**Background**

Tobacco growers set seedlings deep in raised ridges, by hand and bent double. They need a small electric seedling transplanter on wheels that works along one ridge while one worker walks beside it and feeds it plants.

**Goals**

- Set at least 1,000 plants an hour at 500 mm spacing, with the spacing changed at the controls.
- Make each hole 180 mm deep, on ridges 200 to 250 mm high.
- Push into the soil with 400 N.
- Travel at 0.5 m/s in soft furrows and up slopes of 1 in 10.
- Work 4 hours on one charge at a mean draw of 250 W. The supply is 48 V, to suit the growers' chargers.
- Roll by hand when the battery is flat.

**Constraints**

- Ridges lie 1.1 to 1.2 m apart. Furrow floors are 200 mm wide, with flanks no steeper than 45 degrees.
- Seedlings have plugs 35 mm square and 40 mm deep, and stand up to 210 mm tall with the plug.
- The machine carries one seedling tray, 566 x 280 x 50 mm, weighing 10 kg when wet.
- The worker drops plants in no higher than 1.1 m above the furrow floor.
- It passes a 1.8 m gate at its widest setting.
- It weighs no more than 160 kg, so that four people can lift it onto a truck.
- It works outdoors in rain, mud and dust.
- Gaps that close on fingers stay at 25 mm or more (ISO 13854). One emergency stop cuts every drive.
- 150 machines a year. This is a middle-priced product, and cost matters more than looks.
- The maker is a farm-machinery works with cutting, forming, welding, machining and coating. Outside suppliers offer castings, forgings, mouldings, springs, electronics and standard drives.

## Design

## What the ridge and the plant ask

The tool must go 180 mm below the crest and then clear it while the machine drives on. I choose a stroke of 262 mm, which leaves 82 mm over the crest.

A loaded machine of 138 kg weighs 1,354 N. With rolling resistance of 0.2 and a slope of 0.1 it needs 406 N of pull. In a skidding turn, half the weight at a grip of 0.6 puts 406 N sideways on one leg.

## One ridge between two legs

A narrow body hangs over the ridge from a cross beam between two box legs. Each leg has a driven wheel and a free front wheel in the furrow. The 40 mm square beams slide in a 45 mm sleeve and bolt at tracks of 1,072, 1,122, 1,172 and 1,222 mm.

| Choice | Taken | Alternative | Why it loses |
|---|---|---|---|
| Travel | Stop, plant, drive on | Plant while moving | At 0.14 m/s the tool is in soil for about 1.2 s and smears the hole by some 170 mm |
| Front wheels | Fixed straight | Castors | A 290 mm wheel sweeps at least 145 mm to each side; the furrow gives 100 |
| Tool motion | 50 mm crank and swinging arms | Vertical slide | It needs 262 mm of guide beside the soil, and a crank throw of 131 mm |
| Jaw opening | Cam and cable | Actuator on the tool | About 46 W (740 N over 18 mm in 0.29 s) would ride on a part that enters wet soil |
| Leg height | Self-locking screws | Ball screws | They run back under load and need brakes |

At the widest track, with the lift at its upper stop (+85 mm, past the switch), the beam at the sleeve's end takes 406 N x 0.665 m + 677 N x 0.276 m = 457 N m. Over a section modulus of about 4,660 mm³, with the tube's rounded corners, that is 98 MPa, well inside S235.

## Driving the hole

A rod pushes the power arm 107 mm from its pivot, and the arm's end is at 280 mm. A guide arm 80 mm below keeps the duckbill upright. The arms swing 56 degrees.

The tip falls fastest at 133 mm per radian of crank, so 400 N asks 53 N m. The motor gives 1.27 N m x 80 x 0.55 = 56 N m, and the worm box is rated 55. The drive is set for 50 N m continuous and 75 peak, so the worst moment of each stroke uses a little of the peak. The arm's two 6 mm bars see 69 N m at the rod pin, or about 17 MPa in bending if they share it evenly.

Each of the arms' four pivots has two sealed 6201 bearings, with a spacer that carries the pin nuts' clamping past the balls. The rod has one bearing at each end.

## Opening in soil, shutting above the leaves

Two stainless half cones meet in a chisel point. A cam on the crankshaft pulls a cable, and toothed holders make both jaws open 15 degrees. They start to shut about 216 mm above the hole's floor, which just clears a 210 mm plant. Soil that falls under the plug can use up those 6 mm; if the jaws then catch leaves, the cam must shut them later.

If a stone holds a jaw, a sprung plunger takes the cable's whole 18 mm stroke. Its spring starts to yield at 740 N. That gives 740 x 70 / 240 = 216 N at the tips, or 108 N each. Cable friction of 0.1 round 215 degrees leaves about 74 N, and the return springs take 11 N of that.

## Six cups in step with the crank

The carousel turns 60 degrees a plant. A 2:1 bevel box and a 10 to 30 tooth chain gear it 6:1 to the crankshaft, so it needs no motor of its own. Each cup's flap drops at a gap in a guide ring. A torque limiter lets go at 6 N m, which is 38 N at the disc's rim, and re-engages at one position only.

## Wheels and lifts inside a 90 mm leg

The pull asks 41 N m a wheel, and each drive gives 50. A gearbox that carries 50 N m directly is 85 mm wide and fills the leg's inside. A smaller 35 N m box with a 12 to 30 tooth chain gives 87 N m at the axle. The 100 N m peak exceeds that and is for short starts only.

Steering is by speed difference. Half the weight on the front wheels resists with 0.6 x 677 x 0.515 = 209 N m, and the drives give 250 N x 1.072 m = 268. Soft soil adds about 145 N m of rolling resistance, so a turn there takes some 66 N m a wheel, above the continuous 50 but within the 87. Grip is the tighter limit: on firm ground the turn needs 195 N of the 203 N that each driven wheel holds at 0.6, so in soft soil the worker has to help at the handles with 136 N m, some 390 N sideways at the grips. That is too much for one person, so more weight must move onto the driven wheels.

A Tr16 x 2 screw moves each leg, and lifts 677 N, half the loaded machine. The wheels stand 90 mm inboard of the guide rods, which adds some 280 N of friction in the bushes, at a coefficient of 0.1 there. With half the weight on the front wheels, the wheels' load also stands 167 mm ahead of the rods, 190 mm off in all, so the bushes can take 280 N x 190 / 90 = 591 N and the screw needs up to 1,268. At a friction of 0.15 in the screw, a 1.4 N m motor would lift only about 940 N. I take a slower gear that gives 2.5 N m: 940 N x 2.5 / 1.4 = 1,679 N at the same friction, at about 5.6 mm/s instead of 10. The lifts are rated at 1,600 N. A dry screw rubs more, so grease still matters. The legs' own weight, which the screws don't lift, gives some relief, but a nose-heavy load adds friction; lifting a full machine is to be tested. In a skidding turn the two 20 mm rods carry 406 N x 0.665 m + 677 N x 0.09 m = 331 N m. Shared by two, that is at most 211 MPa, which calls for hardened shafting.

## Pieces for 150 machines a year

| Pieces | Material | Process and what it asks |
|---|---|---|
| Body, legs, guards, hatches | S235, mostly 2 to 3 mm | Laser and brake; flat blanks, open bends, no tools to pay for |
| Beams, sleeve, rack posts and bearers | S235 tube and bar | Sawn, drilled in jigs, welded |
| Arms, duckbill frame | S235, 6 mm | Laser, the frame bent, welded; bearing seats finished after welding |
| Shafts, pins | C45 | Turned, keyways milled |
| Cam | Wear steel 450 HB | Laser; profile and bore finished in one set-up |
| Housings, carriages, lift plates | 6061-T6 | Turned or milled |
| Jaws | Stainless 304 | Laser blank, pressed; welded to a flange and screwed on as a wear part |
| Funnel | DC01 | Spun |
| Cups and their sleeves | PP | Moulded, 900 of each a year; spin welded |

Motors, gearboxes, chains, bearings, wheels, switches and the battery are bought.

## Power and cords

The 48 V, 25 Ah battery feeds a gasketed box on the front panel. The stop button breaks only the coil circuit of the contactor and lift relays, about 0.3 A, yet all five drives lose power. Each wheel's driver sits in its leg. Two coiled cords with keyed plugs follow each leg's lift, and a leg comes off without rewiring.

## Building and reaching it

1. Weld and coat the structures.
2. Complete each leg, with its beam, on the bench and slide it into the sleeve.
3. Lower in the planter drive, then fit the chain and its guards.
4. Hang the arms and duckbill with the cable on them, then screw the covers over the side windows.
5. Fit the carousel and time it in the disc's slots.
6. Add the controls, power box, rack and battery.

Hatches reach the crank, the cam and the wheel chains.

## Check against the brief

| Target | Verdict |
|---|---|
| 1,000 plants an hour | Not shown yet: 2 s to plant and 1 s to drive give 1,200, less starting and stopping. The 0.6 s left for that ask 0.83 m/s², or 271 + 115 = 386 N of the 406 N of grip on the level, and more than there is up the slope. To be timed once the driven wheels carry more. The controller can set the spacing by counting the wheels' turns, but its program has still to be written |
| Hole 180 mm, ridges 200 to 250 | Met in reach: lifts at +5 to +55 mm; the switches stand at -89 and +59. Raising it with a full tray is to be tested. Tyres that sink or flatten by more than 4 mm make the hole too deep on a 250 mm ridge; how far they do is to be measured, and the lift slots must reach higher by as much |
| 400 N push | Met within peak torque; 53 N m against 50 continuous. The push takes 400 x 588 / 515 = 457 N off the drive wheels' 677, so they stay down |
| 0.5 m/s, 1 in 10 | Speed and torque met: 24 rpm on 400 mm tyres. Grip to be tested: 406 N of pull on about 677 N of drive-wheel load |
| 4 h | Met at 250 W: 1,200 Wh gives 4.8 h; the mean draw is to be tested |
| Rolls by hand | Pulling a pin frees each driven wheel. Pushing then takes 271 N in a soft furrow and 406 N up the slope; how many people that asks is to be tested |
| Ridge spacing, furrow | Met: tyres about 103 mm wide, at most 17 mm off the middle of a 200 mm furrow; the legs' undersides, about 112 mm up at the lowest, stay above 45 degree flanks, which reach 67 mm there |
| Seedling | Met: funnel throat 64 mm, plug diagonal 50 |
| Tray | Met: 728 x 290 mm inside the rails, designed for 100 N; the tray puts about 22 MPa on the rack's right-hand bar |
| Drop-in height 1.1 m | Met: 949 mm at the upper switch |
| Gate 1.8 m | Met: 1,580 mm at the widest track |
| 160 kg | Estimated at 128 kg; the pieces may add up to near 145, which would raise the loads above by about an eighth. To be weighed |
| Rain, mud | To be tested: the lift slots are open and rely on wipers |
| 25 mm finger gaps | Missed: the gap is kept under the sleeve and chain guards, but the two arms close to about 14 mm near their pivots, and the jaws also close. Covers on the body's two side windows keep hands out there, but not from below or through the arches. A fixed skirt under the body, which also closes the arches in its sides next to the duckbill, must keep hands from the arms and jaws; how low it can hang over plants that stand 30 mm above the crest has to be worked out. The carousel's cups pass the wall in front of them at about 20 mm, so a fixed guard must cover that side. The lift slots close too. Spacers hold the switches so that the carriages stop 26 mm before the ends, 1 of it for the motor's run-on, and still span +5 to +55. But the beams' flanges are 104 mm high and the carriages 70, so a flange's edge comes within 9 mm of the slot's end. The flanges must be cut to 70 mm, level with the carriages, which leaves the full 26 |
| Stop cuts all drives | Met: the contactor that it opens feeds all five |
| Cost | Not costed; prices for 150 a year have to be asked before release |

Other points stay open. The tip swings about 41 mm forward as it sinks, which widens the hole; if trials show that the soil doesn't close round the plug, press wheels must follow. Stiff soil may hold the jaws at about 63 N each; what real ridges ask is to be measured, and the plunger's spring chosen by it. Near the bottom of the stroke the crank's leverage grows, and only the machine's own weight limits the push on a large stone. That can lift the drive wheels and tip the machine, so the planter driver must lower its torque limit with the crank's angle and hold the push near 400 N until the jaws start to open, about 9 mm above the bottom. From there the cam needs some 15 N m of its own, so the push can still rise over those last millimetres; how closely the driver can hold it, with the worm's friction, is to be tested. The legs may yaw about a degree in a turn.

The model below doesn't have the skirt, the carousel's guard, the cut flanges or the shift of weight onto the driven wheels yet. I won't release the machine without them and the falling torque limit.

design.py (build123d, millimetres) builds the pieces and their assembly, and ends with product, the parts list, where each made piece names the folder of its shop programs. Its other words: bodies: what moves as one, the first standing still; joins: how the copies of a body hold; joints: a tree, each at 0 in the pose drawn; stops: copies that meet at the end of a range; loops: pins that close a linkage; couples: gears, screws, belts and cables; followers: pushed along until they touch; rolls: how it runs on the floor; springs: their two ends; cables: drawn only; order: each copy with the way it comes from, and how far; show: about six seconds of the product at work; along: threaded on before the wire is fixed; digs: goes into the ground; carries: the load of its use; yearly: how many are made in a year; spec: the ratings, loads, sizes and flows of such a product; drives: what moves each axis; tools: tool points with their payload; tolerances: datums, sizes and fits that matter, by piece. Part 1 of 5:

FILE: design.py
"""Ridge-straddling electric seedling transplanter. x right, y forward, z up; the control box is at the rear."""
from collections import namedtuple
from math import acos, asin, atan2, ceil, cos, degrees, floor, hypot, pi, radians, sin, sqrt, tan

from build123d import *


# A turned piece along z: steps of (diameter, end) from start, grooves (diameter, from, to), threads (diameter, pitch, from, to).
Round = namedtuple("Round", "start outside bore grooves threads edge", defaults=((), (), (), 0.5))
CLEAR = {3: 3.4, 4: 4.5, 5: 5.5, 6: 6.6, 8: 9, 10: 11}
PITCH = {3: 0.5, 4: 0.7, 5: 0.8, 6: 1, 8: 1.25, 10: 1.5, 12: 1.75, 16: 2, 20: 2.5}
TIGHT, SNUG = 0.02, 0.01  # interference of a bearing's outer ring (N7) and of its inner ring (k6)
SLIP = 0.02  # play of the ring that stands still under its load
CLINCH = {5: (6.4, 8.7, 2), 6: (8.7, 11, 4)}  # self-clinching nuts: hole, body, height
BUSH_OVER = 0.04  # a sintered bush is sold so much over its seat
SIDES = (1, -1)  # right, left


def grid(x, y):
    return [(i * x, j * y) for i in SIDES for j in SIDES]


def polar(r, angle):
    return r * cos(radians(angle)), r * sin(radians(angle))


def circle_of(r, count, first=0):
    return [polar(r, first + 360 * k / count) for k in range(count)]


# ---- Body
BODY_HALF, BODY_T = 135, 3
BODY_IN = BODY_HALF - BODY_T
FACE_Y, BOX_Z, DECK_Z = -260, 460, 665
UNDER_DECK = DECK_Z - BODY_T
BULKHEAD_Y, HOOD_Z = 218, 815
FRONT_Y, FRONT_Z, SKIRT_Y = 515, 480, 450
KEEL_Z, RIB_Y, RIB_W, ARCH_Z = 378, 15, 26, 585
ARCH_Y, SKIRT_Z = (-154, -110), 364
DRIVE_HATCH_AT, DRIVE_HATCH, DRIVE_OPENING = (328, 725), (212, 112, 6), (172, 96, 8)  # on the right, at crank, cam and roller
DRIVE_HATCH_SCREWS = [(DRIVE_HATCH_AT[0] + y, DRIVE_HATCH_AT[1] + z) for y, z in grid(97, 40)]
ROD_PORT_AT, ROD_PORT = (333, 504), 30  # passes the rod's lower pin and a socket for its nut
SIDE_WINDOW = (168, 480, 64, 140)  # y, z, width, height
SIDE_COVER, SIDE_COVER_SCREWS = (104, 150, 8), [(SIDE_WINDOW[0] + y, SIDE_WINDOW[1] + z) for y, z in grid(43, 60)]  # keeps hands from the arms
THIN = 2
GASKET_T, GASKET_GAP, GASKET_W = 3, 2, 6  # foam, squeezed by a third
FRAME_Y, FACE_BOSS = FACE_Y + THIN + GASKET_GAP, (10, 16, 9)  # boss: diameter, length, thread
BOX_WALL = [(FRAME_Y, BOX_Z), (-166, BOX_Z), (-110, UNDER_DECK - 0.6)]  # it passes behind the handles' bolt holes, and keeps 25 from the funnel
TRUNK_GLANDS = [(86, 634), (116, 634)]  # x, z
TRUNK_CLIPS, CLIP_REACH, CLIP_T = [(300, 607), (300, 554)], 13, 1.5  # y, z: they hold the trunks on the right plate, clear of the rod
BREATHER_AT = (-95, -215)  # in the control box's floor
GRIP_LEAD_AT, GRIP_LEAD_D, GRIP_LEAD_HOLE = (-218, 634), 3.5, 9  # y, z on the left plate
FACE_SCREWS = [(s * 125, z) for s in SIDES for z in (469, 542, 654)]
FACE_OPENING, FACE_MIDDLE = (222, 170), (BOX_Z + THIN + UNDER_DECK) / 2
GASKET_INSIDE, GASKET_OUTSIDE = ((FACE_OPENING[0] + 2 * m, FACE_OPENING[1] + 2 * m, 4 + m) for m in (1, 1 + GASKET_W))
PLC_AT, PLC_CUT, TIMER_AT, TIMER_CUT = (-40, 542), (100, 62), (66, 544), 45  # IEC 61554 cut-out for the 48 mm timer
WINDOW_Z, WINDOW = 533, (220, 124, 12)
WINDOW_SCREWS = [(x, WINDOW_Z + z) for x, z in grid(105.5, 46)]
SWITCH_HOLE = 22.5  # IEC 60947-5-1 panel hole
SWITCHES = {"Joystick": (-95, -135), "Speed knob": (-95, -204), "Selector": (-26, -135), "Start button": (-26, -198),
            "Run lamp": (42, -135), "Pause button": (42, -198), "Emergency stop": (108, -178)}
GLAND_HOLE = 16.5
CORD_GLANDS = [[(y, z) for z in (655, 622)] for y in (400, 360)]  # right and left: lift cord, wheel cord
DRIVER_GLANDS = [(400, z) for z in (655, 622, 688)]  # left side only: phases, supply, encoder
PHASE_PLUG_AT, PHASE_PLUG_WAY, PHASE_PLUG = (-214, 252, 770), (-4, -6, 7), (22, 16, 36)  # in the loop of the planter motor's lead
PANEL_SCREWS = [(500, z) for z in (505, 630, 755)]
BOARD_AT, BOARD, BOARD_LIFT = (0, -212), (150, 76, 1.6), 10
BOARD_HOLES = [(x, s * 33) for x in (-70, 0, 70) for s in SIDES]
STANDOFF_D, STANDOFF_TAP = 5.4, 7  # blind and self-clinching, so that the floor stays tight
BOARD_PLUGS = {"trunk": (36, 29), "controller": (-36, 29), "stop": (66, -9)}

# ---- Beam
BEAM_Y, BEAM_Z = 95, 580
SLEEVE, SLEEVE_WALL, SLEEVE_HALF = 45, 2, 335
BEAM, BEAM_WALL, BEAM_START = 40, 3, 95
SLEEVE_Y = BEAM_Y + BEAM / 2 + SLEEVE_WALL - SLEEVE / 2  # the track bolts draw the beam against the front wall
TRACK_BAR = (25, 10, 205)  # tapped, inside the beam
TRACK_BOLTS, TRACK_STEP, TRACK_STEPS = (185, 285), 25, 4  # track 1072 to 1222
FLANGE_X, FLANGE = 587, (94, 104, 8)
BEAM_SOCKET = 4  # the beam stands so deep in its flange and is welded there from behind, clear of the screws' heads
BEAM_L = FLANGE_X + BEAM_SOCKET - BEAM_START
NECK_SCREWS, NECK_DOWELS, NECK_DOWEL = grid(15, 28), [(0, s * 28) for s in SIDES], (8, 20)  # the dowels take the leg's pitching moment

# ---- Legs
LEG_IN, LEG_W, LEG_T, LEG_TOP = 600, 90, 3, 716
LEG_ROOM = LEG_W - LEG_T - THIN
LEG_MIDDLE = LEG_IN + LEG_T + LEG_ROOM / 2
COLUMN_REAR, COLUMN_FRONT, HEEL_Y = 40, 150, -57
LEG_TOE = (550, 112)
LEG_BACK = [LEG_TOE, (HEEL_Y, 142), (HEEL_Y, 266), (COLUMN_REAR, 500), (COLUMN_REAR, LEG_TOP - LEG_T)]
LEG_FRONT = [(COLUMN_FRONT, LEG_TOP - LEG_T), (COLUMN_FRONT, 490), (240, 368), (LEG_TOE[0], 172), (LEG_TOE[0], LEG_TOE[1] + 2.2)]
BACK_HOLE, BACK_PITCH = 28, 62
BACK_HOLES_UPRIGHT = [(HEEL_Y, 171), (HEEL_Y, 233), (COLUMN_REAR, 546)]
LEG_SOCKETS, SOCKET_X, SOCKET_PLATE, PLUG_L = {"Lift": 670, "Wheel": 614}, 657, (44, 17, 2), 36
WHEEL_DRIVER_AT, WHEEL_DRIVER_HALF = (158, 334), 50
WHEEL_DRIVER_STUDS = [(WHEEL_DRIVER_AT[0], WHEEL_DRIVER_AT[1] + s * WHEEL_DRIVER_HALF) for s in SIDES]
LEG_VENTS = [(176, 398), (214, 369)]
LEG_POSTS, POST_D, POST_TAP = [(-32, 264), (90, 152), (300, 150), (430, 220), (245, 330)], 12, 14
LEG_DRAIN_Y, GUARD_SCREW_Y, GUARD_REAR, GUARD_TOP, GUARD_ENDS = 532, (-34, -4), -52, 256, (8, 40)
AXLE_Y, DRIVE_R, FRONT_AXLE_Y, FRONT_R = 5, 200, 520, 145
WHEEL_OFFSET, FRONT_OFFSET, RIM_T = 64, 68, 4  # from the leg's inner face
GEARBOX_HOLES, GEARBOX_W, GEARBOX_GAP, GEARBOX_SPACER = grid(30, 41), 71, 26, (12, 2.5)  # the chain's connecting link has its clip toward the plate

# ---- Lift: a carriage on two rods and a screw in each leg
LIFT_X, LIFT_DOWN, LIFT_UP, LEAD_D, LEAD = 626, 115, 85, 16, 2  # Tr16x2 rises at 2.4 degrees, and locks itself down to a friction of 0.04
CARRIAGE_H, CARRIAGE_W, CARRIAGE_IN, CARRIAGE_OUT, NECK_W, SLOT_W = 70, 98, 21, 18, 46, 54
SLOT_Z = (BEAM_Z - LIFT_DOWN - CARRIAGE_H / 2, BEAM_Z + LIFT_UP + CARRIAGE_H / 2)
GUIDE_D, GUIDE_Y, GUIDE_SEAT, GUIDE_BUSH_D, BUSH_L, NUT_D = 20, 33, 9, 26, 20, 22  # the rods alone keep the leg straight while the machine skids round
ROD_WIPER_L, SCREW_WIPER_L, NUT_FLANGE, SEAL_OVER = 3, 4, 5, 0.1  # the slot is open, so a wiper stands at each end of the bushes and the nut
LIFT_PLATE_T, LIFT_PLATE_W, LIFT_BORE, LIFT_SCREW_Y, CABLE_WAY = 12, 100, 28, 44, (42, 0, 26)
LIFT_PLATE_X = (LEG_IN + LEG_T - LIFT_X, LEG_IN + LEG_W - THIN - LIFT_X)
FOOT_ROOM, LIFT_SEAT, SCREW_WAY = 30, 9, 17
LIFT_FOOT_Z, LIFT_HEAD_Z = SLOT_Z[0] - FOOT_ROOM, SLOT_Z[1]
THRUST_BEARING, TOP_BEARING = (12, 26, 9), (12, LIFT_BORE, 8)  # 51101 under the screw, 6001 at its top
THRUST_SEAL, THRUST_CAP_H = (20, 28, 4), 14  # DIN 3760, on the screw's collar
THRUST_CAP = Round(0, [(45, THRUST_CAP_H)], [(THRUST_BEARING[1] + 0.5, THRUST_CAP_H - THRUST_SEAL[2]), (THRUST_SEAL[1], THRUST_CAP_H)], edge=0.3)  # packed with grease; it shuts the way to the motor too
CARRIAGE_RAMP, LIMIT_PUSH, LIMIT_ROLLER_R = (2, 30), 1.5, 5  # ramp: depth, angle; it trips a limit switch 26 before each end; the slot keeps 25 for fingers only once the beam's flange is cut to the carriage's height
LIMIT_SPACERS = (50, 20)  # of the lower and the upper switch
LIMIT_Z = (LIFT_FOOT_Z + LIMIT_SPACERS[0], LIFT_HEAD_Z - LIMIT_SPACERS[1])
LIMIT_AT, LIMIT_BODY, LIMIT_HOLES = (41, 32), (24, 30, 14), [(-3, s * 10) for s in SIDES]
LIMIT_SCREWS = [(LIMIT_AT[0] + x, s * LIMIT_AT[1] + y) for s in SIDES for x, y in LIMIT_HOLES]
LIFT_SCREWS = [(BEAM_Y + s * LIFT_SCREW_Y, z) for z in (LIFT_FOOT_Z - LIFT_PLATE_T / 2, LIFT_HEAD_Z + LIFT_PLATE_T / 2) for s in SIDES]
GUIDE_L = LIFT_HEAD_Z - LIFT_FOOT_Z + 2 * GUIDE_SEAT - 0.2
GUIDE_ROD = Round(0, [(GUIDE_D, GUIDE_L)])
LIFT_MOTOR_SCREWS, NUT_SCREWS = circle_of(18, 4, 45), grid(11, 12)
NECK_TAP, NUT_TAP, LIFT_TAP = 14, 9, 12

# ---- Spindles of the wheels and the carousel: z = 0 on the plate that carries the housing
SPINDLE_FLOAT = 0.2  # the inner rings are tight and stand on a spacer; the outer ones slide in, and have so much end play
HOUSING = Round(-8, [(64, 0), (100, 8), (64, 50)], [(52 + SLIP, 7 + SPINDLE_FLOAT), (44, 35), (52 + SLIP, 50)])  # seats for sealed 6205 bearings
SPINDLE_SPACER, SPINDLE_RELIEF = Round(7, [(32, 35)], [(26, 35)], edge=0), (24.6, 8, 34)
HOUSING_HOLE, HOUSING_BOLTS = 64.3, grid(29, 29)
SPINDLE_BEARINGS = (-8, 35)
HUB_L, HUB_FACE = 38, 8
HUB = Round(0, [(45, HUB_FACE), (104, 16), (45, HUB_L)], [(25, HUB_L)])
HUB_SCREWS = circle_of(42, 6)
DRIVE_PIN_Z, DRIVE_PIN_HOLE = 28, 10.1  # a cross pin drives each wheel; with it pulled, the hub runs free on its greased axle and the machine can be pushed
DRIVE_PIN, R_CLIP_Z, R_CLIP_WIRE = Round(-32.4, [(9.95, 22.6), (14, 26.6)]), -25, 2.5
LIMITER_L, LIMITER_FACE = 40, 34
LIMITER = Round(0, [(64, 22), (80, LIMITER_FACE), (45, LIMITER_L)], [(25, LIMITER_L)])
LIMITER_CIRCLE, TIMING_SLOT = 31, 6.5  # the disc's slots span one tooth of the chain
LIMITER_SCREWS = circle_of(LIMITER_CIRCLE, 6)
HUB_SHIM, HUB_FLOAT = (35, 25.1, 1), 0.2
AXLE_KEY, CAROUSEL_KEY, CRANK_KEY, BEVEL_KEY = (8, 7, 28, 4), (8, 7, 20, 4), (8, 7, 32, 4), (4, 4, 20, 2.5)  # DIN 6885: width, height, length, depth in the shaft
CHAIN_Z, AXLE_KEY_Z, CIRCLIP_Z = -20, -32, -9.35
DISC_Z, DISC_T, DISC_D = 765, 3, 314
WHEEL_HUB_Z = WHEEL_OFFSET + RIM_T / 2 - HUB_FACE
CAROUSEL_HUB_Z = DISC_Z - DISC_T - DECK_Z - LIMITER_FACE
CAROUSEL_KEYS_Z = (-27, CAROUSEL_HUB_Z + LIMITER_L / 2)


def spindle(start, hub, length):
    clip = hub + length + HUB_SHIM[2] + HUB_FLOAT
    return Round(start, [(24.97, -9), (25 + SNUG, 50), (32, hub), (24.95, hub + length + 6)], grooves=[(23.9, z - 0.05, z + 1.25) for z in (CIRCLIP_Z, clip)] + [SPINDLE_RELIEF])


STUB_AXLE, CAROUSEL_SHAFT = spindle(-49, WHEEL_HUB_Z, HUB_L), spindle(-39, CAROUSEL_HUB_Z, LIMITER_L)
FRONT_HUB = (FRONT_OFFSET - 30, FRONT_OFFSET + 30)
FRONT_SEAT_END, FRONT_RING = FRONT_HUB[1] - 1, (25, 16.2, 3)  # two sealed 6004-2RS bearings slide on, and the nut clamps their inner rings through ring and spacer
FRONT_AXLE = Round(-115, [(16, -89), (19.95, 0), (26, FRONT_HUB[0]), (20 - SLIP, FRONT_SEAT_END), (16, 124)], grooves=[(13, -92, -89), (13, FRONT_SEAT_END, FRONT_SEAT_END + 3)],
                   threads=[(16, 2, -115, -92), (16, 2, FRONT_SEAT_END + 3, 124)])
FRONT_SPACER = Round(FRONT_HUB[0] + 12, [(25, FRONT_HUB[1] - 12)], [(21, FRONT_HUB[1] - 12)], edge=0)
AXLE_BOSS = (28, 3.5)

# ---- Chains: ISO 606 06B
CHAIN_P, ROLLER_D, TOOTH_W, BIG_TEETH = 9.525, 6.35, 5.3, 30
WHEEL_CHAIN, CAROUSEL_CHAIN = (56, 12), (76, 10)  # links, teeth of the small sprocket


def pitch_radius(teeth):
    return CHAIN_P / 2 / sin(pi / teeth)


def chain_span(links, teeth):
    span = links * CHAIN_P / 3
    for _ in range(8):
        lean = asin((pitch_radius(BIG_TEETH) - pitch_radius(teeth)) / span)
        span = (links - (BIG_TEETH + teeth) / 2 - (BIG_TEETH - teeth) * lean / pi) * CHAIN_P / 2 / cos(lean)
    return span


WHEEL_SPAN, CAROUSEL_SPAN = chain_span(*WHEEL_CHAIN), chain_span(*CAROUSEL_CHAIN)

# ---- The wheel's gear motor leans toward the toe, and stands out through the leg's cover under a dished hatch
GEARBOX_LEAN, GEARBOX_X = 4, LEG_IN + LEG_T + GEARBOX_GAP + GEARBOX_W / 2


def on_gearbox(ahead, up):
    """y and z of a place so far along the motor and above its output."""
    p = Vector(ahead, up).rotate(Axis.Z, -GEARBOX_LEAN)
    return AXLE_Y + WHEEL_SPAN + p.X, DRIVE_R + p.Y


GEARBOX_BOLTS = [on_gearbox(*p) for p in GEARBOX_HOLES]
HATCH_AT, HATCH, HATCH_T, HATCH_HOLES = (40, 7), (366, 138, 14), 1.5, [(s * 171, -10) for s in SIDES]
HATCH_SCREWS, HATCH_POST_D = [on_gearbox(HATCH_AT[0] + y, HATCH_AT[1] + z) for y, z in HATCH_HOLES], 7.1
HATCH_OPENING = [(*on_gearbox(*p), 3) for p in ((-118, -30), (-58, -30), (-58, -52), (55, -52), (55, 8), (220, 8), (220, 73), (-58, 73), (-58, 40), (-118, 40))]  # its rear end is for oiling the chain

# ---- Planter drive
CRANK_Y, CRANK_Z, THROW, ROD_L, CRANK_POSE = 302, 725, 50, 267, -42
BASE_T, BASE_DROP, BASE_SCREW_Z, BASE_SHIM, DRIVE_SLOT = 6, 40, 789, 1, 5  # the slots tension the carousel's chain
BASE_SCREW_Y = (260, 420)
WORM_X, WORM_W, WORM_SHAFT = -6, 85, (40, 92)
WORM_FEET = [(WORM_X + x, CRANK_Y + y) for x, y in grid(35, 40)]
WORM_ENDS = [WORM_X + s * WORM_SHAFT[1] / 2 for s in SIDES]
CAROUSEL_Y = 55
BEVEL_X = -sqrt(CAROUSEL_SPAN ** 2 - (CRANK_Y - CAROUSEL_Y) ** 2)
BEVEL_CASE, QUILL_D, QUILL_BORE, QUILL_X = 66, 19, 12, (-85, -56)  # gears of module 1.5, 18 to 36: the pinion's quill ends short of the output, whose wheel is 56 across
BEVEL_FEET = [(BEVEL_X, CRANK_Y + s * 17) for s in SIDES]
BOBBIN_D, BOBBIN_H, BOBBIN_STUD, BOBBIN_TAP = 25, 15, 10, 8  # the bevel box rides on the crankshaft's end; two rubber mounts keep it there, and from turning
BEVEL_TOP = HOOD_Z - BASE_T - BOBBIN_H - CRANK_Z
CAM_X, CAM_T, CAM_BASE, CAM_TOP = 50, 10, 40, 50
# Crank angles: the jaws open through the bottom of the stroke; they shut between 216 and 240 above it, over a plant of 210.
CAM_OPENS, CAM_RISE, CAM_SHUTS, CAM_FALL = 153, 52, 306, 7
CAM_HOLES = [(0, s * 27) for s in SIDES]  # for the milling fixture and a puller
CRANK_BORE, CRANK_X, CRANK_HUB, CRANK_HUB_D, CRANK_T = 25, CAM_X + CAM_T, 16, 42, 12
CRANK_FACE, CRANK_ENDS = CRANK_X + CRANK_HUB + CRANK_T, (24, 16)
CRANK_RECESS = (37, 2)  # for the circlip
CRANK_CLIPS = (WORM_ENDS[1] - 1.35, CRANK_FACE - CRANK_RECESS[1] + 0.15)
CRANKSHAFT = Round(QUILL_X[0] + 1, [(QUILL_BORE - 0.03, QUILL_X[1]), (CRANK_BORE - 0.03, WORM_ENDS[0]), (32, CAM_X), (CRANK_BORE - 0.03, CRANK_FACE + 2)],
                   grooves=[(23.9, z - 0.05, z + 1.25) for z in CRANK_CLIPS])
CRANK_KEYS, BEVEL_KEY_X = (WORM_X, CAM_X + 0.5 + CRANK_KEY[2] / 2), -70
CRANK_KEYWAYS = [(x, CRANK_KEY) for x in CRANK_KEYS] + [(BEVEL_KEY_X, BEVEL_KEY)]

# ---- The jaws' train: cam, bell crank, Bowden cable
ROLLER_R, ROLLER_W, ROLLER_GAP, LEVER_X, LEVER_T = 12, 15, 2, 64, 8
LEVER_ROLLER, LEVER_CABLE, LEVER_DROOP, LEVER_ENDS = 60, 110, 5, (21, 10, 8)  # radii at the hub, the roller and the rope
LEVER_AT, ROPE_X, ROLLER_X = (CAM_BASE + ROLLER_R, LEVER_ROLLER), LEVER_X + LEVER_T / 2, LEVER_X - ROLLER_GAP - ROLLER_W  # LEVER_AT and ROPE_AT are from the crankshaft
ROPE_AT = [a + b for a, b in zip(LEVER_AT, polar(LEVER_CABLE, -LEVER_DROOP))]
BUSH_D, BUSH_BORE = 22, 16  # of the lever and of the relief plunger
LEVER_HUB_D, LEVER_HUB_X = 30, LEVER_X + LEVER_T - BUSH_L
BRACKET_X, BRACKET_T, BRACKET_Y, BRACKET_TOP, SHELF_Z, SHELF_W = WORM_X + WORM_W / 2, 5, (-40, 184), 79, -80, 50  # from the crankshaft
STUD_COLLAR = LEVER_HUB_X - BRACKET_X - BRACKET_T
LEVER_CLIP, LEVER_CLIP_Z = (12, 23, 1.3, 10.4), STUD_COLLAR + BUSH_L + 0.2
LEVER_STUD = Round(-BRACKET_T + 1, [(16, 0), (25, STUD_COLLAR), (16 - SLIP, LEVER_CLIP_Z + 4)], grooves=[(12, LEVER_CLIP_Z - 0.05, LEVER_CLIP_Z + 1.35)])  # z = 0 on the bracket; welded round its collar
SENSOR_HOLE, SENSOR_GAP, CRANK_SENSOR_X = 12.3, 2, 56  # the sensor sees the cam's lobe
FORK_W, FORK_L, FORK_TAP, FORK_HOLE = 15, 19, 8, 6.1
ROPE_STUD = Round(0.5 - FORK_TAP, [(5, 4), (6, 16)], edge=0.3)  # z = 0 on the fork; it passes through the plunger and the cable stop before its nut and fork go on
FORK_PIN = Round(-FORK_W / 2 - 3, [(6, FORK_W / 2), (9, FORK_W / 2 + 1.5)], grooves=[(5, -FORK_W / 2 - 1, -FORK_W / 2 - 0.2)], edge=0.3)
# The sheath stands on a sprung plunger, z = 0 under the bracket's shelf. If a stone holds a jaw, the plunger takes the rope's whole stroke: it starts at 740 N, and ends at 1170.
RELIEF_SPRING, RELIEF_TRAVEL, RELIEF_FLANGE, RELIEF_WASHER = dict(wire=5, outer=32, active_coils=14, free_length=148, fitted_length=116), 20, 3, (34, 17, 3)
RELIEF_TOP, RELIEF_SEAT = BUSH_L - RELIEF_FLANGE, -RELIEF_FLANGE - RELIEF_WASHER[2]
RELIEF_FOOT, ADJUSTER_TAP = RELIEF_SEAT - RELIEF_SPRING["fitted_length"], 22
PLUNGER = Round(RELIEF_FOOT - 6, [(32, RELIEF_FOOT), (21, RELIEF_SEAT - RELIEF_TRAVEL), (16 - SLIP, RELIEF_TOP + 5)], [(6.8, RELIEF_TOP + 5)], [(12, RELIEF_TOP - 0.1, RELIEF_TOP + LEVER_CLIP[2])])

# ---- Linkage: a parallelogram on sealed 6201 bearings. All through its stroke it keeps 25 (ISO 13854, fingers) under the sleeve and the chain's guards
PIVOT_Y, POWER_Z, ARM_GAP, ARM_L, ARM_PIN, ARM_CLIP, ARM_ENDS = 433, 466, 80, 280, 107, 200, (28, 15)
ARM_IN, ARM_T, RING_T, PIN_D, ROD_T = 42, 6, 3, 12, 12
PIVOT_BEARING, TUBE_D, TUBE_BORE = (12, 32, 10), 40, 28
PIVOT_PLAY = 0.2  # a side, to slide an arm between its plates; the pin's nuts draw it up
SEAT_PLAY = 0.3  # the left bearing is pressed in flush, and has so much room behind it: only the spacer sets the bearings' distance
PIVOT_HALF, BOSS_HALF = (half - RING_T - PIVOT_PLAY for half in (BODY_IN, ARM_IN))
PIVOT_TUBE, CARRIER_BOSS = (Round(-h, [(TUBE_D, h)], [(32 - TIGHT, 10 + SEAT_PLAY - h), (TUBE_BORE, h - 10), (32 - TIGHT, h)]) for h in (PIVOT_HALF, BOSS_HALF))
PIVOT_RING = Round(0, [(18, RING_T)], [(12.2, RING_T)], edge=0.3)
# The nuts' 45 N m put 155 MPa on a spacer's ends, and shorten the long one by 0.06.
LONG_SPACER, SHORT_SPACER = (Round(0, [(18, 2), (25, n - 2), (18, n)], [(13, n)], edge=0) for n in (2 * (h - PIVOT_BEARING[2]) for h in (PIVOT_HALF, BOSS_HALF)))
CROSS_TUBE = (20, 3.5)
ROD_X, ROD_LEVER_X = CRANK_FACE + RING_T, CRANK_FACE - ARM_T
ROD_FACE, LEVER_TUBE_L = ROD_X + PIVOT_BEARING[2], ROD_LEVER_X - ARM_IN - ARM_T


def stud(left, right):
    return Round(left - 17, [(PIN_D, left + 4), (PIN_D - 0.04, right - 4), (PIN_D, right + 17)], threads=[(12, 1.75, left - 17, left + 4), (12, 1.75, right - 4, right + 17)])


PIVOT_PIN, CARRIER_PIN, ROD_PIN = stud(-BODY_HALF, BODY_HALF), stud(-ARM_IN - ARM_T, ARM_IN + ARM_T), stud(-ARM_IN - ARM_T, ROD_FACE + RING_T)
CRANK_PIN_HEAD, CRANK_PIN_SEAT, CRANK_PIN_SINK = (18, 4), 20, 2  # the head is sunk in the crank, to pass the cam lever
CRANK_PIN = Round(CRANK_PIN_SINK - CRANK_PIN_HEAD[1], [(CRANK_PIN_HEAD[0], CRANK_PIN_SINK), (PIN_D + 0.03, CRANK_T), (PIN_D, CRANK_T + 33)], threads=[(12, 1.75, CRANK_T + 12, CRANK_T + 33)])

# ---- Duckbill: z = 0 at the jaws' hinges
BILL_REACH, BILL_DROP = 221, 66  # from the power arm's pin
JAW_L, JAW_T, HOLDER_Z, JAW_OPEN = 240, 2, -26, 15
JAW_FLANGE_T, JAW_FLANGE_R, JAW_FLANGE_X, JAW_FLANGE_HALF = 3, 61, 3, 52
JAW_TOP, JAW_SEAM = HOLDER_Z - JAW_FLANGE_T, 0.1
# Half sizes across and fore and aft, how far the centre lies past the seam, and height. The walls run out into the seam, so the shut point is a closed chisel
JAW_ROWS = [(45, 45, 0, JAW_TOP), (37, 40, 0, -100), (25, 34, 1, -170), (4, 26, 3, -JAW_L)]
JAW_WALL, JAW_MOUTH = 1.02 * JAW_T, JAW_ROWS[0][0] - JAW_T - 0.5  # the wall is measured level
JAW_SCREWS = [polar(54, a) for a in (-42, 0, 42)]
HINGE_X, HOLDER_T, HOLDER_HALF, HOLDER_OUT = 50, 4, 58, 26
SECTOR_MODULE, SECTOR_TEETH, PEG_AT, SPRING_Y = 4, 25, (-4, -13), 46.5
JAW_BUSH_FLANGE, JAW_SHIM = 1.8, (14, 8.1, 1.5)  # shims from 0.5 to 2.5 are picked to leave each holder 0.2 a side
BILL_FRAME_T, BILL_FRAME_BEND = 6, 8  # the open channel carries the soil's push and drag to the cheeks
BILL_FRAME_TOP, BILL_FRAME_HALF, BILL_FRAME_W = 38, HOLDER_HALF + JAW_BUSH_FLANGE + JAW_SHIM[2] + 0.2 + BILL_FRAME_T, 118
FUNNEL, FUNNEL_THROAT, FUNNEL_T = [(36, -15), (42, 48), (56, 73)], 64, 2  # its neck is welded all round, and stiffens the frame
CHEEK_X, CHEEK_T, CHEEK_Z, SADDLE_HALF = 28, 4, (-18, 11), 24  # the cheeks stand wide, as a stone that holds one jaw twists the duckbill
JAW_PIN_HALF, JAW_CLIP_Y = BILL_FRAME_HALF + 4, BILL_FRAME_HALF + 0.3
JAW_PIN = Round(-JAW_PIN_HALF, [(7.96, JAW_PIN_HALF)], grooves=[(6, -JAW_CLIP_Y - 0.8, -JAW_CLIP_Y), (6, JAW_CLIP_Y, JAW_CLIP_Y + 0.8)])
SPRING = dict(wire=2.5, outer=14, active_coils=26, free_length=86, fitted_length=2 * (HINGE_X + PEG_AT[0]) + 6)  # lengths inside the hooks; 100 N each when shut, 11 N at the point
# A bar through the left holder carries a lever in front of the frame; the rope pulls it toward a stop on the frame. Places are from that holder's hinge, x outward
JAW_BAR_D, JAW_BAR_EYE, JAW_BAR_AT, JAW_LEVER_Y, HORN, HORN_LEAN = 16, 12, (19, -2), 77, 70, 15
JAW_BAR_Y = (-HOLDER_HALF - 3, JAW_LEVER_Y + LEVER_T / 2 + 3)
HORN_AT, ROPE_DIP = polar(HORN, 90 + HORN_LEAN), HORN_LEAN + JAW_OPEN / 2
STOP_T, STOP_R, STOP_LEG, STOP_REACH, SHEATH_R = 10, 9, 28, 72, 70

# ---- Carousel: cups have z = 0 on the disc, x outward and -y leading
CUPS, CUP_CIRCLE, CUP_HOLE = 6, 97, 81.2
CUP_BOTTOM, CUP_TOP, CUP_FLANGE, SLEEVE_Z, SLEEVE_H = -71, 50, 2.5, 35, 90
CUP_EARS = [polar(53, -30), polar(53, 150)]
FLAP_HINGE, FLAP_DROP, FLAP_T, FLAP_R, FLAP_OPEN, LUG_OUT, EAR_IN = (-46, -62), 10, 1.5, 39.5, 80, 12, 13
FLAP_NOSE, FLAP_PIN_HOLE = (-6.3, 10.2), 3.1
RING_ROOM, FLAP_SAG = 1.5, 1  # the ring passes so far under a hinge, and a flap hangs so many degrees until its tip rides on it
RING_TOP = DISC_Z + FLAP_HINGE[1] - FLAP_DROP - FLAP_T - RING_ROOM
GUIDE_RING_T, GUIDE_RING_W, RING_SINK, RING_GAP = 5, 20, 11.6, (-157, -67)
RAMP_FLAT, RAMP_L, RAMP_ANGLE = 6, 32, 25  # the ring's end slopes down, and meets a hanging flap 25 or more from its hinge
RING_POSTS = [polar(CUP_CIRCLE, a) for a in (-52, 35, 122, 188)]
DROP_HOLE = (54, 148, -143, -58)  # radii and angles
CUP_SENSOR_AT = polar(122, 140)
SKIRT_R, SKIRT_T, SKIRT_H, SKIRT_LEG, COVER_DROP = 52, 1.5, 35, 70, 40  # the guard of the carousel's chain
NOSE_START, NOSE_END, NOSE_HALF, NOSE_DROP, NOSE_SIDE = SKIRT_LEG + 2, 24, (48, 23), 28, 26  # its front part, along the chain
NOSE_POSTS = [(122, 0), (158, 0)]
COVER_POSTS = [RING_POSTS[k] for k in (0, 2, 3)]
CHAIN_ANGLE = degrees(atan2(CRANK_Y - CAROUSEL_Y, BEVEL_X))

# ---- Handles
ROSETTE_AT, ROSETTE_L, INDEX_R, HANDLE_FLAT = (-110, 622), 25, 16, 18
ROSETTE = Round(0, [(50, ROSETTE_L)], [(10, ROSETTE_L)], edge=1)
INDEX_PIN = (8, 32, 8)  # diameter, length, how far it stands out
HANDLE_HUB = Round(0, [(45, ROSETTE_L)], [(10.5, ROSETTE_L)], edge=1)
HANDLE_D, HANDLE_WALL, HANDLE_STEM, HANDLE_R, HANDLE_BEND, HANDLE_REACH = 22, 3, 155, 66, 38, 158
HANDLE_LEAN, HANDLE_OUT, HANDLE_SPLAY, GRIP_L, GRIP_BORE = 40, 12, 22, 120, 21.4
HANDLE_SEAT = Pos(HANDLE_FLAT, 0, ROSETTE_L / 2) * Rot(0, 90 - HANDLE_OUT, 0)  # on its hub

# ---- Battery and rack
BATTERY_X, BATTERY_Y, BATTERY_H, CRADLE_H = (-100, 180), (228, 428), 136, 30
CRADLE_X, STRAP_Y, STRAP_W, STRAP_BOLT_X, STRAP_HOOK = (-127, 178), 368, 30, -112, 20
STRAP_FLARE = (18, 7)  # leads the hook under the cradle while the pads are still high
PAD, PAD_Y, PAD_T, PAD_GAP = (260, 14, 3), (244, 398, 414), 10, 7  # foam, squeezed by the strap
BATTERY_Z = HOOD_Z + THIN + PAD_GAP
BATTERY_SOCKET, BATTERY_PLUG, BATTERY_LEAD_D = (72, BATTERY_Y[1] + 7, BATTERY_Z + 75), (24, 12, 48), 9  # plug: thread, its length, how far it stands out
RACK_W, RACK_Y, RACK_Z, RAIL_D, RAIL_R, RAIL_RISE = 744, (70, 376), 981, 8, 12, 45
RACK_TUBE, RACK_WALL, RACK_POST_Y, RACK_FOOT_Z, RACK_SCREW_Z = 15, 1.5, (230, 445), 635, (650, 760)
RACK_POST_X = BODY_HALF + RACK_TUBE / 2
BEARER_Y, OUTRIGGER_Y = 125, 350
STANCHION_X, RACK_FLOOR_X, DRIVER_SCREW_Z = (-352, 0, 352), 335, (835, 920)
TRAY, TRAY_AT, TRAY_CELLS, CELL = (566, 280, 50), (22, 223), (9, 4), 62

# ---- Power box: the 48 V gear stands on the front panel's outer face, inside welded walls and a gasketed lid
PANEL_LAP, POWER_Y = 25, FRONT_Y + THIN
POWER_BOX, POWER_MIDDLE, POWER_DEEP = (256, 316), 648, 72
LID_Y, LID_OVER, LID_LIP = POWER_Y + POWER_DEEP + GASKET_GAP, 6, 14
LID_POSTS = [(x, POWER_MIDDLE + z) for x, z in grid(113, 143)]
LID_GASKET = [(POWER_BOX[0] - THIN + m, POWER_BOX[1] - THIN + m, r) for m, r in ((10, 8), (-10, 2))]
# x, z, half the distance between the screws
MODULES = {"Lift converter": (-66, 750, 43), "Control converter": (-78, 692, 30), "Contactor": (14, 712, 27), "Fuse holder": (72, 764, 36), "Terminal strip": (0, 526, 116)}
MODULE_EARS = [(x + s * h, z) for x, z, h in MODULES.values() for s in SIDES]
PANEL_SOCKETS = {"Isolator": (560, 722), "Charging socket": (560, 682)}  # y, z in the right wall: the lid carries no wire
BATTERY_GLAND = (-16, 553)  # x, y in the top wall
PANEL_GLANDS = {"cup sensor": (-104, 588), "planter": (-88, 622), "left wheel": (-60, 622), "left lift": (-40, 655), "crank sensor": (24, 588),
                "right lift": (100, 655), "right wheel": (96, 622), "signal trunk": (93, 567), "power trunk": (104, 594)}
EAR_T = 3


# ---- Sketch helpers
def outline(points):
    """A face through (x, y) points; a third number rounds that corner."""
    path = []
    for before, here, after in zip(points[-1:] + points[:-1], points, points[1:] + points[:1]):
        p = Vector(*here[:2])
        if len(here) < 3 or not here[2]:
            path.append([p])
            continue
        u, v = ((Vector(*q[:2]) - p).normalized() for q in (before, after))
        half = acos(u.dot(v)) / 2
        path.append([p + u * (here[2] / tan(half)), p + (u + v).normalized() * (here[2] / sin(half) - here[2]), p + v * (here[2] / tan(half))])
    edges = []
    for corner, following in zip(path, path[1:] + path[:1]):
        if len(corner) == 3:
            edges.append(Edge.make_three_point_arc(*corner))
        if (following[0] - corner[-1]).length > 1e-6:
            edges.append(Edge.make_line(corner[-1], following[0]))
    return Face(Wire(edges))


def folded(points, t, r=None):
    """The section of a strip whose one skin runs through the points; its metal lies to the left, its bends have the radius r inside, or t."""
    r = r or t
    ways = [(Vector(*b) - Vector(*a)).normalized() for a, b in zip(points, points[1:])]
    skin, other = [], []
    for k, p in enumerate(points):
        u, v = ways[max(k - 1, 0)], ways[min(k, len(ways) - 1)]
        left = Vector(-u.Y - v.Y, u.X + v.X) / (1 + u.dot(v))
        turn = u.cross(v).Z
        radii = (0, 0) if abs(turn) < 1e-9 else (r + t, r) if turn > 0 else (r, r + t)
        skin.append((*p, radii[0]))
        other.append((p[0] + t * left.X, p[1] + t * left.Y, radii[1]))
    return outline(skin + other[::-1])


def contour(shape, inside=False):
    """(radius, z) points of a turned piece's outside or bore, with its edges chamfered."""
    steps, sign = (shape.bore, -1) if inside else (shape.outside, 1)
    points, z0 = [], shape.start
    for k, (d, z1) in enumerate(steps):
        r = d / 2
        for z, way, other in ((z0, 1, k - 1), (z1, -1, k + 1)):
            drop = sign * (r - steps[other][0] / 2) if 0 <= other < len(steps) else r
            lead = [round(0.65 * p, 1) for _, p, *ends in shape.threads if z in ends and drop == r and not inside]
            c = lead[0] if lead else shape.edge if drop > 2 * shape.edge else 0
            points += [(r - sign * c, z), (r, z + way * c)][::way] if c else [(r, z - 0.3 if 0 < abs(drop) < 0.05 and way < 0 else z)]
        z0 = z1
    return points


def half_section(shape):
    end = shape.outside[-1][1]
    face = outline(contour(shape) + (contour(shape, True)[::-1] if shape.bore else [(0, end), (0, shape.start)]))
    for d, z0, z1 in shape.grooves:
        face = face.cut(outline([(d / 2, z0), (d, z0), (d, z1), (d / 2, z1)]))
    return face


def sector(r0, r1, a0, a1):
    inner, outer = ([polar(r, a) for a in (a0, (a0 + a1) / 2, a1)] for r in (r0, r1))
    return Face(Wire([Edge.make_three_point_arc(*inner), Edge.make_line(inner[2], outer[2]), Edge.make_three_point_arc(*outer[::-1]), Edge.make_line(outer[0], inner[0])]))


def link(r0, r1, length):
    """Two round ends and the tangents between them, from the origin along x."""
    a = degrees(acos((r0 - r1) / length))
    near, far = [polar(r0, b) for b in (a, 180, -a)], [(length + x, y) for x, y in (polar(r1, b) for b in (-a, 0, a))]
    return Face(Wire([Edge.make_three_point_arc(*near), Edge.make_line(near[2], far[0]), Edge.make_three_point_arc(*far), Edge.make_line(far[2], near[0])]))


def holes(places, d):
    """Round holes in the sketch that is being drawn."""
    with Locations(*places):
        Circle(d / 2, mode=Mode.SUBTRACT)


def tap_drill(d):
    return round(d - PITCH[d] + 1e-6, 1)


def blind_threads(places, d, depth):
    """Tapped holes in the piece that is being built, drilled two pitches deeper."""
    with Locations(*places):
        Hole(d / 2, depth)
        Hole(tap_drill(d) / 2, depth + 2 * PITCH[d])


def at(origin, z=(0, 0, 1), x=None):
    return Plane(origin=origin, z_dir=z, x_dir=x).location


X, Y, Z = Vector(1, 0, 0), Vector(0, 1, 0), Vector(0, 0, 1)
UP = (Align.CENTER, Align.CENTER, Align.MIN)
DOWN = (Align.CENTER, Align.CENTER, Align.MAX)


def diameter_at(shape, z):
    return round(next(d for d, end in shape.outside if end > z))


def turned(shape, keyways=()):
    """A piece of revolution, with keyways (z, key) on its +x side."""
    with BuildPart() as piece:
        with BuildSketch(Plane.XZ):
            add(half_section(shape))
        revolve(axis=Axis.Z)
        for z, (width, height, length, depth) in keyways:
            with BuildSketch(Plane.YZ.offset(diameter_at(shape, z) / 2 - depth)):
                with Locations((0, z)):
                    SlotOverall(length, width, rotation=90)
            extrude(amount=height, mode=Mode.SUBTRACT)
    return piece.part


def revolved(points):
    with BuildPart() as piece:
        with BuildSketch(Plane.XZ):
            add(outline(points))
        revolve(axis=Axis.Z)
    return piece.part


def tube(d, bore, length):
    with BuildPart() as piece:
        with BuildSketch():
            Circle(d / 2)
            if bore:
                Circle(bore / 2, mode=Mode.SUBTRACT)
        extrude(amount=length)
    return piece.part


def coil_spring(wire, outer, fitted_length, **_):
    return tube(outer, outer - 2 * wire, fitted_length)


def square_tube(size, wall, length, near=()):
    """Along z; (z, diameter) of holes in its +x wall."""
    with BuildPart() as piece:
        with BuildSketch():
            RectangleRounded(size, size, 2 * wall)
            RectangleRounded(size - 2 * wall, size - 2 * wall, wall, mode=Mode.SUBTRACT)
        extrude(amount=length)
        for z, d in near:
            with Locations(at((0, 0, z), X)):
                Cylinder(d / 2, size, align=UP, mode=Mode.SUBTRACT)
    return piece.part


def square_bar(size, length, cross=()):
    """Along z; (z, diameter) of holes along x."""
    with BuildPart() as piece:
        Box(size, size, length, align=UP)
        for z, d in cross:
            with Locations(at((0, 0, z), X)):
                Hole(d / 2)
    return piece.part


# ---- Body
def make_side_plate(left=False):
    with BuildPart() as plate:
        with BuildSketch(Plane.YZ):
            add(outline([(FACE_Y, BOX_Z), (ARCH_Y[0], BOX_Z, 6), (ARCH_Y[1], ARCH_Z, 20), (RIB_Y, ARCH_Z, 20), (RIB_Y, KEEL_Z), (SKIRT_Y, SKIRT_Z, 30),
                         (FRONT_Y - THIN, FRONT_Z, 30), (FRONT_Y - THIN, HOOD_Z), (BULKHEAD_Y, HOOD_Z), (BULKHEAD_Y, UNDER_DECK, 2 * BODY_T), (FACE_Y, UNDER_DECK)]))
            with Locations(SIDE_WINDOW[:2]):
                RectangleRounded(*SIDE_WINDOW[2:], 10, mode=Mode.SUBTRACT)
            with Locations((SLEEVE_Y, BEAM_Z)):
                RectangleRounded(SLEEVE + 0.3, SLEEVE + 0.3, 2 * SLEEVE_WALL, mode=Mode.SUBTRACT)
            holes([(PIVOT_Y, POWER_Z), (PIVOT_Y, POWER_Z - ARM_GAP)], PIN_D + 0.3)
            holes([(y, BASE_SCREW_Z) for y in BASE_SCREW_Y], CLEAR[6])
            holes([(y, z) for y in RACK_POST_Y[not left:] for z in RACK_SCREW_Z], CLINCH[6][0])
            holes(PANEL_SCREWS, CLINCH[5][0])
            holes(SIDE_COVER_SCREWS, CLINCH[5][0])
            holes(CORD_GLANDS[left], GLAND_HOLE)
            holes([ROSETTE_AT], CLEAR[10])
            if left:
                holes(DRIVER_GLANDS, GLAND_HOLE)
                holes([GRIP_LEAD_AT], GRIP_LEAD_HOLE)
            else:
                with Locations(DRIVE_HATCH_AT):
                    RectangleRounded(*DRIVE_OPENING, mode=Mode.SUBTRACT)
                holes(DRIVE_HATCH_SCREWS, CLINCH[5][0])
                holes([ROD_PORT_AT], ROD_PORT)
                holes(TRUNK_CLIPS, CLEAR[5])
        extrude(amount=BODY_T)
    return plate.part


def make_left_side_plate():
    return make_side_plate(left=True)


def make_drive_hatch():
    with BuildPart() as hatch:
        with BuildSketch(Plane.YZ):
            with Locations(DRIVE_HATCH_AT):
                RectangleRounded(*DRIVE_HATCH)
            holes(DRIVE_HATCH_SCREWS, CLEAR[5])
        extrude(amount=THIN)
    return hatch.part


def make_side_cover():
    with BuildPart() as cover:
        with BuildSketch(Plane.YZ):
            with Locations(SIDE_WINDOW[:2]):
                RectangleRounded(*SIDE_COVER)
            holes(SIDE_COVER_SCREWS, CLEAR[5])
        extrude(amount=THIN)
    return cover.part


def make_deck():
    with BuildPart() as deck:
        with BuildSketch(Plane.YZ):
            add(folded([(FACE_Y, UNDER_DECK), (BULKHEAD_Y, UNDER_DECK), (BULKHEAD_Y, HOOD_Z)], BODY_T))
        extrude(amount=BODY_HALF, both=True)
        with BuildSketch(Plane.XY.offset(UNDER_DECK)):
            with Locations((0, CAROUSEL_Y)):
                add(sector(*DROP_HOLE))
            fillet(vertices(), 12)
            with Locations(*SWITCHES.values()):
                Circle(SWITCH_HOLE / 2)
            for places, d in (([(0, 0)], HOUSING_HOLE), (HOUSING_BOLTS, CLEAR[6]), (RING_POSTS + [polar(u, CHAIN_ANGLE) for u, _ in NOSE_POSTS], CLEAR[5]), ([CUP_SENSOR_AT], SENSOR_HOLE)):
                with Locations(*[(x, CAROUSEL_Y + y) for x, y in places]):
                    Circle(d / 2)
        extrude(amount=BODY_T, mode=Mode.SUBTRACT)
    return deck.part


def on_box_wall(x, z):
    """A place on the outside of the control box's sloping wall."""
    foot, top = (Vector(x, *p) for p in BOX_WALL[1:])
    return at(foot + (top - foot) * (z - foot.Z) / (top.Z - foot.Z), (top - foot).cross(X), X)


def make_box_wall():
    with BuildPart() as wall:
        with BuildSketch(Plane.YZ):
            add(folded(BOX_WALL, THIN))
        extrude(amount=BODY_IN, both=True)
        with Locations(*[on_box_wall(x, z) for x, z in TRUNK_GLANDS], (*BREATHER_AT, BOX_Z + THIN)):
            Hole(GLAND_HOLE / 2, THIN)
        with Locations(*[(BOARD_AT[0] + x, BOARD_AT[1] + y, BOX_Z + THIN) for x, y in BOARD_HOLES]):
            Hole(STANDOFF_D / 2, THIN)
    return wall.part


def make_face_frame():
    with BuildPart() as frame:
        with BuildSketch(Plane.XZ):
            with Locations((0, FACE_MIDDLE)):
                Rectangle(2 * BODY_IN, UNDER_DECK - BOX_Z - THIN)
                RectangleRounded(*FACE_OPENING, 4, mode=Mode.SUBTRACT)
            holes(FACE_SCREWS, FACE_BOSS[0] + 0.1)
        extrude(amount=-BODY_T)
    return frame.part


def make_face_boss():  # its blind thread lets no water past the gasket
    with BuildPart() as boss:
        Cylinder(FACE_BOSS[0] / 2, FACE_BOSS[1], align=DOWN)
        blind_threads([(0, 0, 0)], 4, FACE_BOSS[2])
    return boss.part


def gasket(outside, inside):
    with BuildPart() as piece:
        with BuildSketch():
            RectangleRounded(*outside)
            RectangleRounded(*inside, mode=Mode.SUBTRACT)
        extrude(amount=GASKET_T)
    return piece.part


def make_face_gasket():
    return gasket(GASKET_OUTSIDE, GASKET_INSIDE)


def make_face_plate():
    with BuildPart() as plate:
        with BuildSketch(Plane.XZ):
            with Locations((0, (BOX_Z + UNDER_DECK - 0.5) / 2)):
                RectangleRounded(2 * BODY_IN - 1, UNDER_DECK - BOX_Z - 0.5, 2)
            with Locations(PLC_AT):
                Rectangle(*PLC_CUT, mode=Mode.SUBTRACT)
            with Locations(TIMER_AT):
                Rectangle(TIMER_CUT, TIMER_CUT, mode=Mode.SUBTRACT)
            holes(FACE_SCREWS, CLEAR[4])
            holes(WINDOW_SCREWS, CLEAR[3])
        extrude(amount=-THIN)
    return plate.part


def make_side_rib():
    with BuildPart() as rib:
        with BuildSketch():
            Rectangle(RIB_W, ARCH_Z - 20 - KEEL_Z, align=(Align.CENTER, Align.MIN))
        extrude(amount=BODY_T)
    return rib.part


def make_front_panel():  # its top laps over the planter's base
    half, back, top = BODY_HALF + 0.2, FRONT_Y - 30, HOOD_Z + 0.3
    with BuildPart() as panel:
        with BuildSketch(Plane.XY.offset(FRONT_Z)):
            add(folded([(-half, back), (-half, FRONT_Y), (half, FRONT_Y), (half, back)], THIN))
        extrude(amount=top - 2 * THIN - FRONT_Z)
        with BuildSketch(Plane.YZ):
            add(folded([(FRONT_Y - PANEL_LAP, top), (FRONT_Y, top), (FRONT_Y, top - 3 * THIN)], THIN))
        extrude(amount=half - 2 * THIN, both=True)
        with BuildSketch(Plane.XZ.offset(-FRONT_Y)):
            with Locations(*MODULE_EARS):
                Circle(2)  # for self-clinching studs
            with Locations(*PANEL_GLANDS.values()):
                Circle(GLAND_HOLE / 2)
        extrude(amount=-THIN, mode=Mode.SUBTRACT)
        with BuildSketch(Plane.YZ):
            with Locations(*PANEL_SCREWS):
                Circle(CLEAR[5] / 2)
        extrude(amount=half + THIN, both=True, mode=Mode.SUBTRACT)
    return panel.part

def make_power_wall():  # the box's lower half
    x, y = (size / 2 for size in POWER_BOX)
    with BuildPart() as wall:
        with BuildSketch():
            add(folded([(x, 0), (x, y), (-x, y), (-x, 0)], THIN))
        extrude(amount=POWER_DEEP)
    return wall.part


def make_upper_power_wall():
    with BuildPart() as wall:
        add(make_power_wall())
        with Locations(*[at((-POWER_BOX[0] / 2, z - POWER_MIDDLE, y - POWER_Y), -X) for y, z in PANEL_SOCKETS.values()]):
            Hole(SWITCH_HOLE / 2, THIN)
        with Locations(at((-BATTERY_GLAND[0], POWER_BOX[1] / 2, BATTERY_GLAND[1] - POWER_Y), Y)):
            Hole(GLAND_HOLE / 2, THIN)
    return wall.part


def make_lid_post():
    return tapped_post(LID_Y - POWER_Y)


def make_power_lid():  # with a drip lip over the top wall
    x, z = (size / 2 + LID_OVER for size in POWER_BOX)
    with BuildPart() as lid:
        with BuildSketch(Plane.YZ):
            add(folded([(LID_Y - LID_LIP, POWER_MIDDLE + z + 1), (LID_Y, POWER_MIDDLE + z + 1), (LID_Y, POWER_MIDDLE - z)], THIN))
        extrude(amount=x, both=True)
        with BuildSketch(Plane.XZ.offset(-LID_Y)):
            with Locations(*LID_POSTS):
                Circle(CLEAR[6] / 2)
        extrude(amount=-THIN, mode=Mode.SUBTRACT)
    return lid.part


def make_lid_gasket():
    return gasket(*LID_GASKET)


def make_relay_board():
    with BuildPart() as board:
        with BuildSketch():
            Rectangle(*BOARD[:2])
            holes(BOARD_HOLES, 3.2)
        extrude(amount=BOARD[2])
    return board.part


# ---- Beam
SLEEVE_HOLES = [(SLEEVE_HALF + s * x, CLEAR[10]) for s in SIDES for x in TRACK_BOLTS]
BEAM_HOLES = [(x - k * TRACK_STEP - BEAM_START, CLEAR[10]) for x in TRACK_BOLTS for k in range(TRACK_STEPS)]


def make_sleeve():
    return square_tube(SLEEVE, SLEEVE_WALL, 2 * SLEEVE_HALF, SLEEVE_HOLES)


def make_beam():
    return square_tube(BEAM, BEAM_WALL, BEAM_L, BEAM_HOLES)


def make_track_bar():
    width, t, length = TRACK_BAR
    with BuildPart() as bar:
        Box(t, width, length, align=(Align.MAX, Align.CENTER, Align.MIN))
        with Locations(*[at((0, 0, z), X) for z, _ in BEAM_HOLES]):
            Hole(5)
    return bar.part


def make_beam_flange():
    with BuildPart() as flange:
        with BuildSketch():
            RectangleRounded(*FLANGE[:2], 10)
            RectangleRounded(BEAM + 0.3, BEAM + 0.3, 2 * BEAM_WALL, mode=Mode.SUBTRACT)
            holes(NECK_SCREWS, CLEAR[6])
            holes(NECK_DOWELS, NECK_DOWEL[0])
        extrude(amount=FLANGE[2])
    return flange.part


# ---- Legs
def leg_side():
    """What the inner plate and the cover share: outline, vents and the holes of the lift and the front axle."""
    with BuildSketch() as side:
        add(outline([LEG_TOE, *[(*p, 2 * THIN) for p in LEG_BACK[1:3]], (*LEG_BACK[3], THIN), (COLUMN_REAR, LEG_TOP), (COLUMN_FRONT, LEG_TOP),
                     *[(*p, THIN) for p in LEG_FRONT[1:3]], (*LEG_FRONT[3], 2 * THIN)]))
        with Locations(*LEG_VENTS):
            SlotOverall(30, 14, rotation=70, mode=Mode.SUBTRACT)
        holes(LIFT_SCREWS, CLEAR[6])
        holes([(FRONT_AXLE_Y, FRONT_R)], 20.2)
    return side.sketch


def make_leg_plate():
    with BuildPart() as plate:
        with BuildSketch(Plane.YZ):
            add(leg_side())
            with Locations((BEAM_Y, sum(SLOT_Z) / 2)):
                RectangleRounded(SLOT_W, SLOT_Z[1] - SLOT_Z[0], 3, mode=Mode.SUBTRACT)
            holes(WHEEL_DRIVER_STUDS, 4)
            holes([(AXLE_Y, DRIVE_R)], HOUSING_HOLE)
            holes([(AXLE_Y + y, DRIVE_R + z) for y, z in HOUSING_BOLTS], CLEAR[6])
            with Locations(*GEARBOX_BOLTS):
                SlotCenterToCenter(6, CLEAR[6], mode=Mode.SUBTRACT)  # chain tension
        extrude(amount=LEG_T / 2, both=True)
    return plate.part


def make_leg_cover():
    with BuildPart() as cover:
        with BuildSketch(Plane.YZ):
            add(leg_side())
            holes(LEG_POSTS, CLEAR[6])
            holes(HATCH_SCREWS, HATCH_POST_D)
            add(outline(HATCH_OPENING), mode=Mode.SUBTRACT)
        extrude(amount=THIN / 2, both=True)
    return cover.part


def make_chain_hatch():  # a tray, which drains at its corners
    long, wide, deep = HATCH
    with BuildPart() as hatch:
        for plane, span, reach in ((Plane.XZ, long / 2, wide / 2), (Plane.YZ, wide / 2, long / 2)):
            with BuildSketch(plane):
                add(folded([(-span, 0), (-span, deep), (span, deep), (span, 0)], HATCH_T))
            extrude(amount=reach - HATCH_T - 0.5, both=True)
        with Locations(*HATCH_HOLES):
            Hole(CLEAR[5] / 2)
    return hatch.part


FLOOR_WAY = (Vector(0, *LEG_TOE) - Vector(0, *LEG_BACK[1])).normalized()


def on_floor(y, up=0):
    """A place so far above the underside of a leg, with z square to it."""
    return at(Vector(0, *LEG_BACK[1]) + FLOOR_WAY * (y - HEEL_Y) / FLOOR_WAY.Y, X.cross(FLOOR_WAY), X) * Pos(0, 0, up)


def leg_back(side):
    knee, hip = (Vector(0, *p) for p in LEG_BACK[2:4])
    slope = (hip - knee).normalized()
    with BuildPart() as back:
        with BuildSketch(Plane.YZ):
            add(folded(LEG_BACK[::-1], THIN))
        extrude(amount=LEG_ROOM / 2, both=True)
        with Locations(*[at((0, y, z), -Y) for y, z in BACK_HOLES_UPRIGHT], *[at((knee + hip) / 2 + slope * BACK_PITCH * (k - 1.5), X.cross(slope)) for k in range(4)]):
            Hole(BACK_HOLE / 2, THIN)
        with Locations(*[at((side * (SOCKET_X - LEG_MIDDLE), COLUMN_REAR, z), -Y) for z in LEG_SOCKETS.values()]):
            Hole(GLAND_HOLE / 2, THIN)
        with Locations(*[on_floor(y, THIN) for y in GUARD_SCREW_Y]):
            Hole(CLEAR[5] / 2, THIN)
        with Locations(on_floor(LEG_DRAIN_Y, THIN)):
            Hole(5, THIN)  # drain
    return back.part


def make_right_leg_back():
    return leg_back(1)


def make_left_leg_back():
    return leg_back(-1)


def make_chain_guard():  # keeps fingers that pass the leg's holes from the sprocket
    heel, toe = (on_floor(y, THIN).position for y in (GUARD_REAR, GUARD_ENDS[0]))
    with BuildPart() as guard:
        with BuildSketch(Plane.YZ):
            add(folded([(GUARD_ENDS[1], GUARD_TOP), (heel.Y, GUARD_TOP), (heel.Y, heel.Z), (toe.Y, toe.Z)], THIN))
        extrude(amount=LEG_ROOM / 2 - 3, both=True)
        with Locations(*[on_floor(y, 2 * THIN) for y in GUARD_SCREW_Y]):
            Hole(CLINCH[5][0] / 2, THIN)
    return guard.part


def make_leg_front():
    with BuildPart() as front:
        with BuildSketch(Plane.YZ):
            add(folded(LEG_FRONT[::-1], THIN))
        extrude(amount=LEG_ROOM / 2, both=True)
    return front.part


def make_leg_cap():
    with BuildPart() as cap:
        with BuildSketch():
            Rectangle(LEG_ROOM, COLUMN_FRONT - COLUMN_REAR)
        extrude(amount=LEG_T)
    return cap.part


def tapped_post(length):
    with BuildPart() as post:
        Cylinder(POST_D / 2, length, align=UP)
        blind_threads([(0, 0, length)], 6, POST_TAP)
    return post.part


def make_leg_post():
    return tapped_post(LEG_ROOM)


def make_axle_boss():
    return tube(AXLE_BOSS[0], AXLE_BOSS[0] - 2 * AXLE_BOSS[1], LEG_ROOM)


def make_front_axle():
    return turned(FRONT_AXLE)


def make_housing():
    with BuildPart() as housing:
        add(turned(HOUSING))
        with Locations(*HOUSING_BOLTS):
            Hole(CLEAR[6] / 2)
    return housing.part
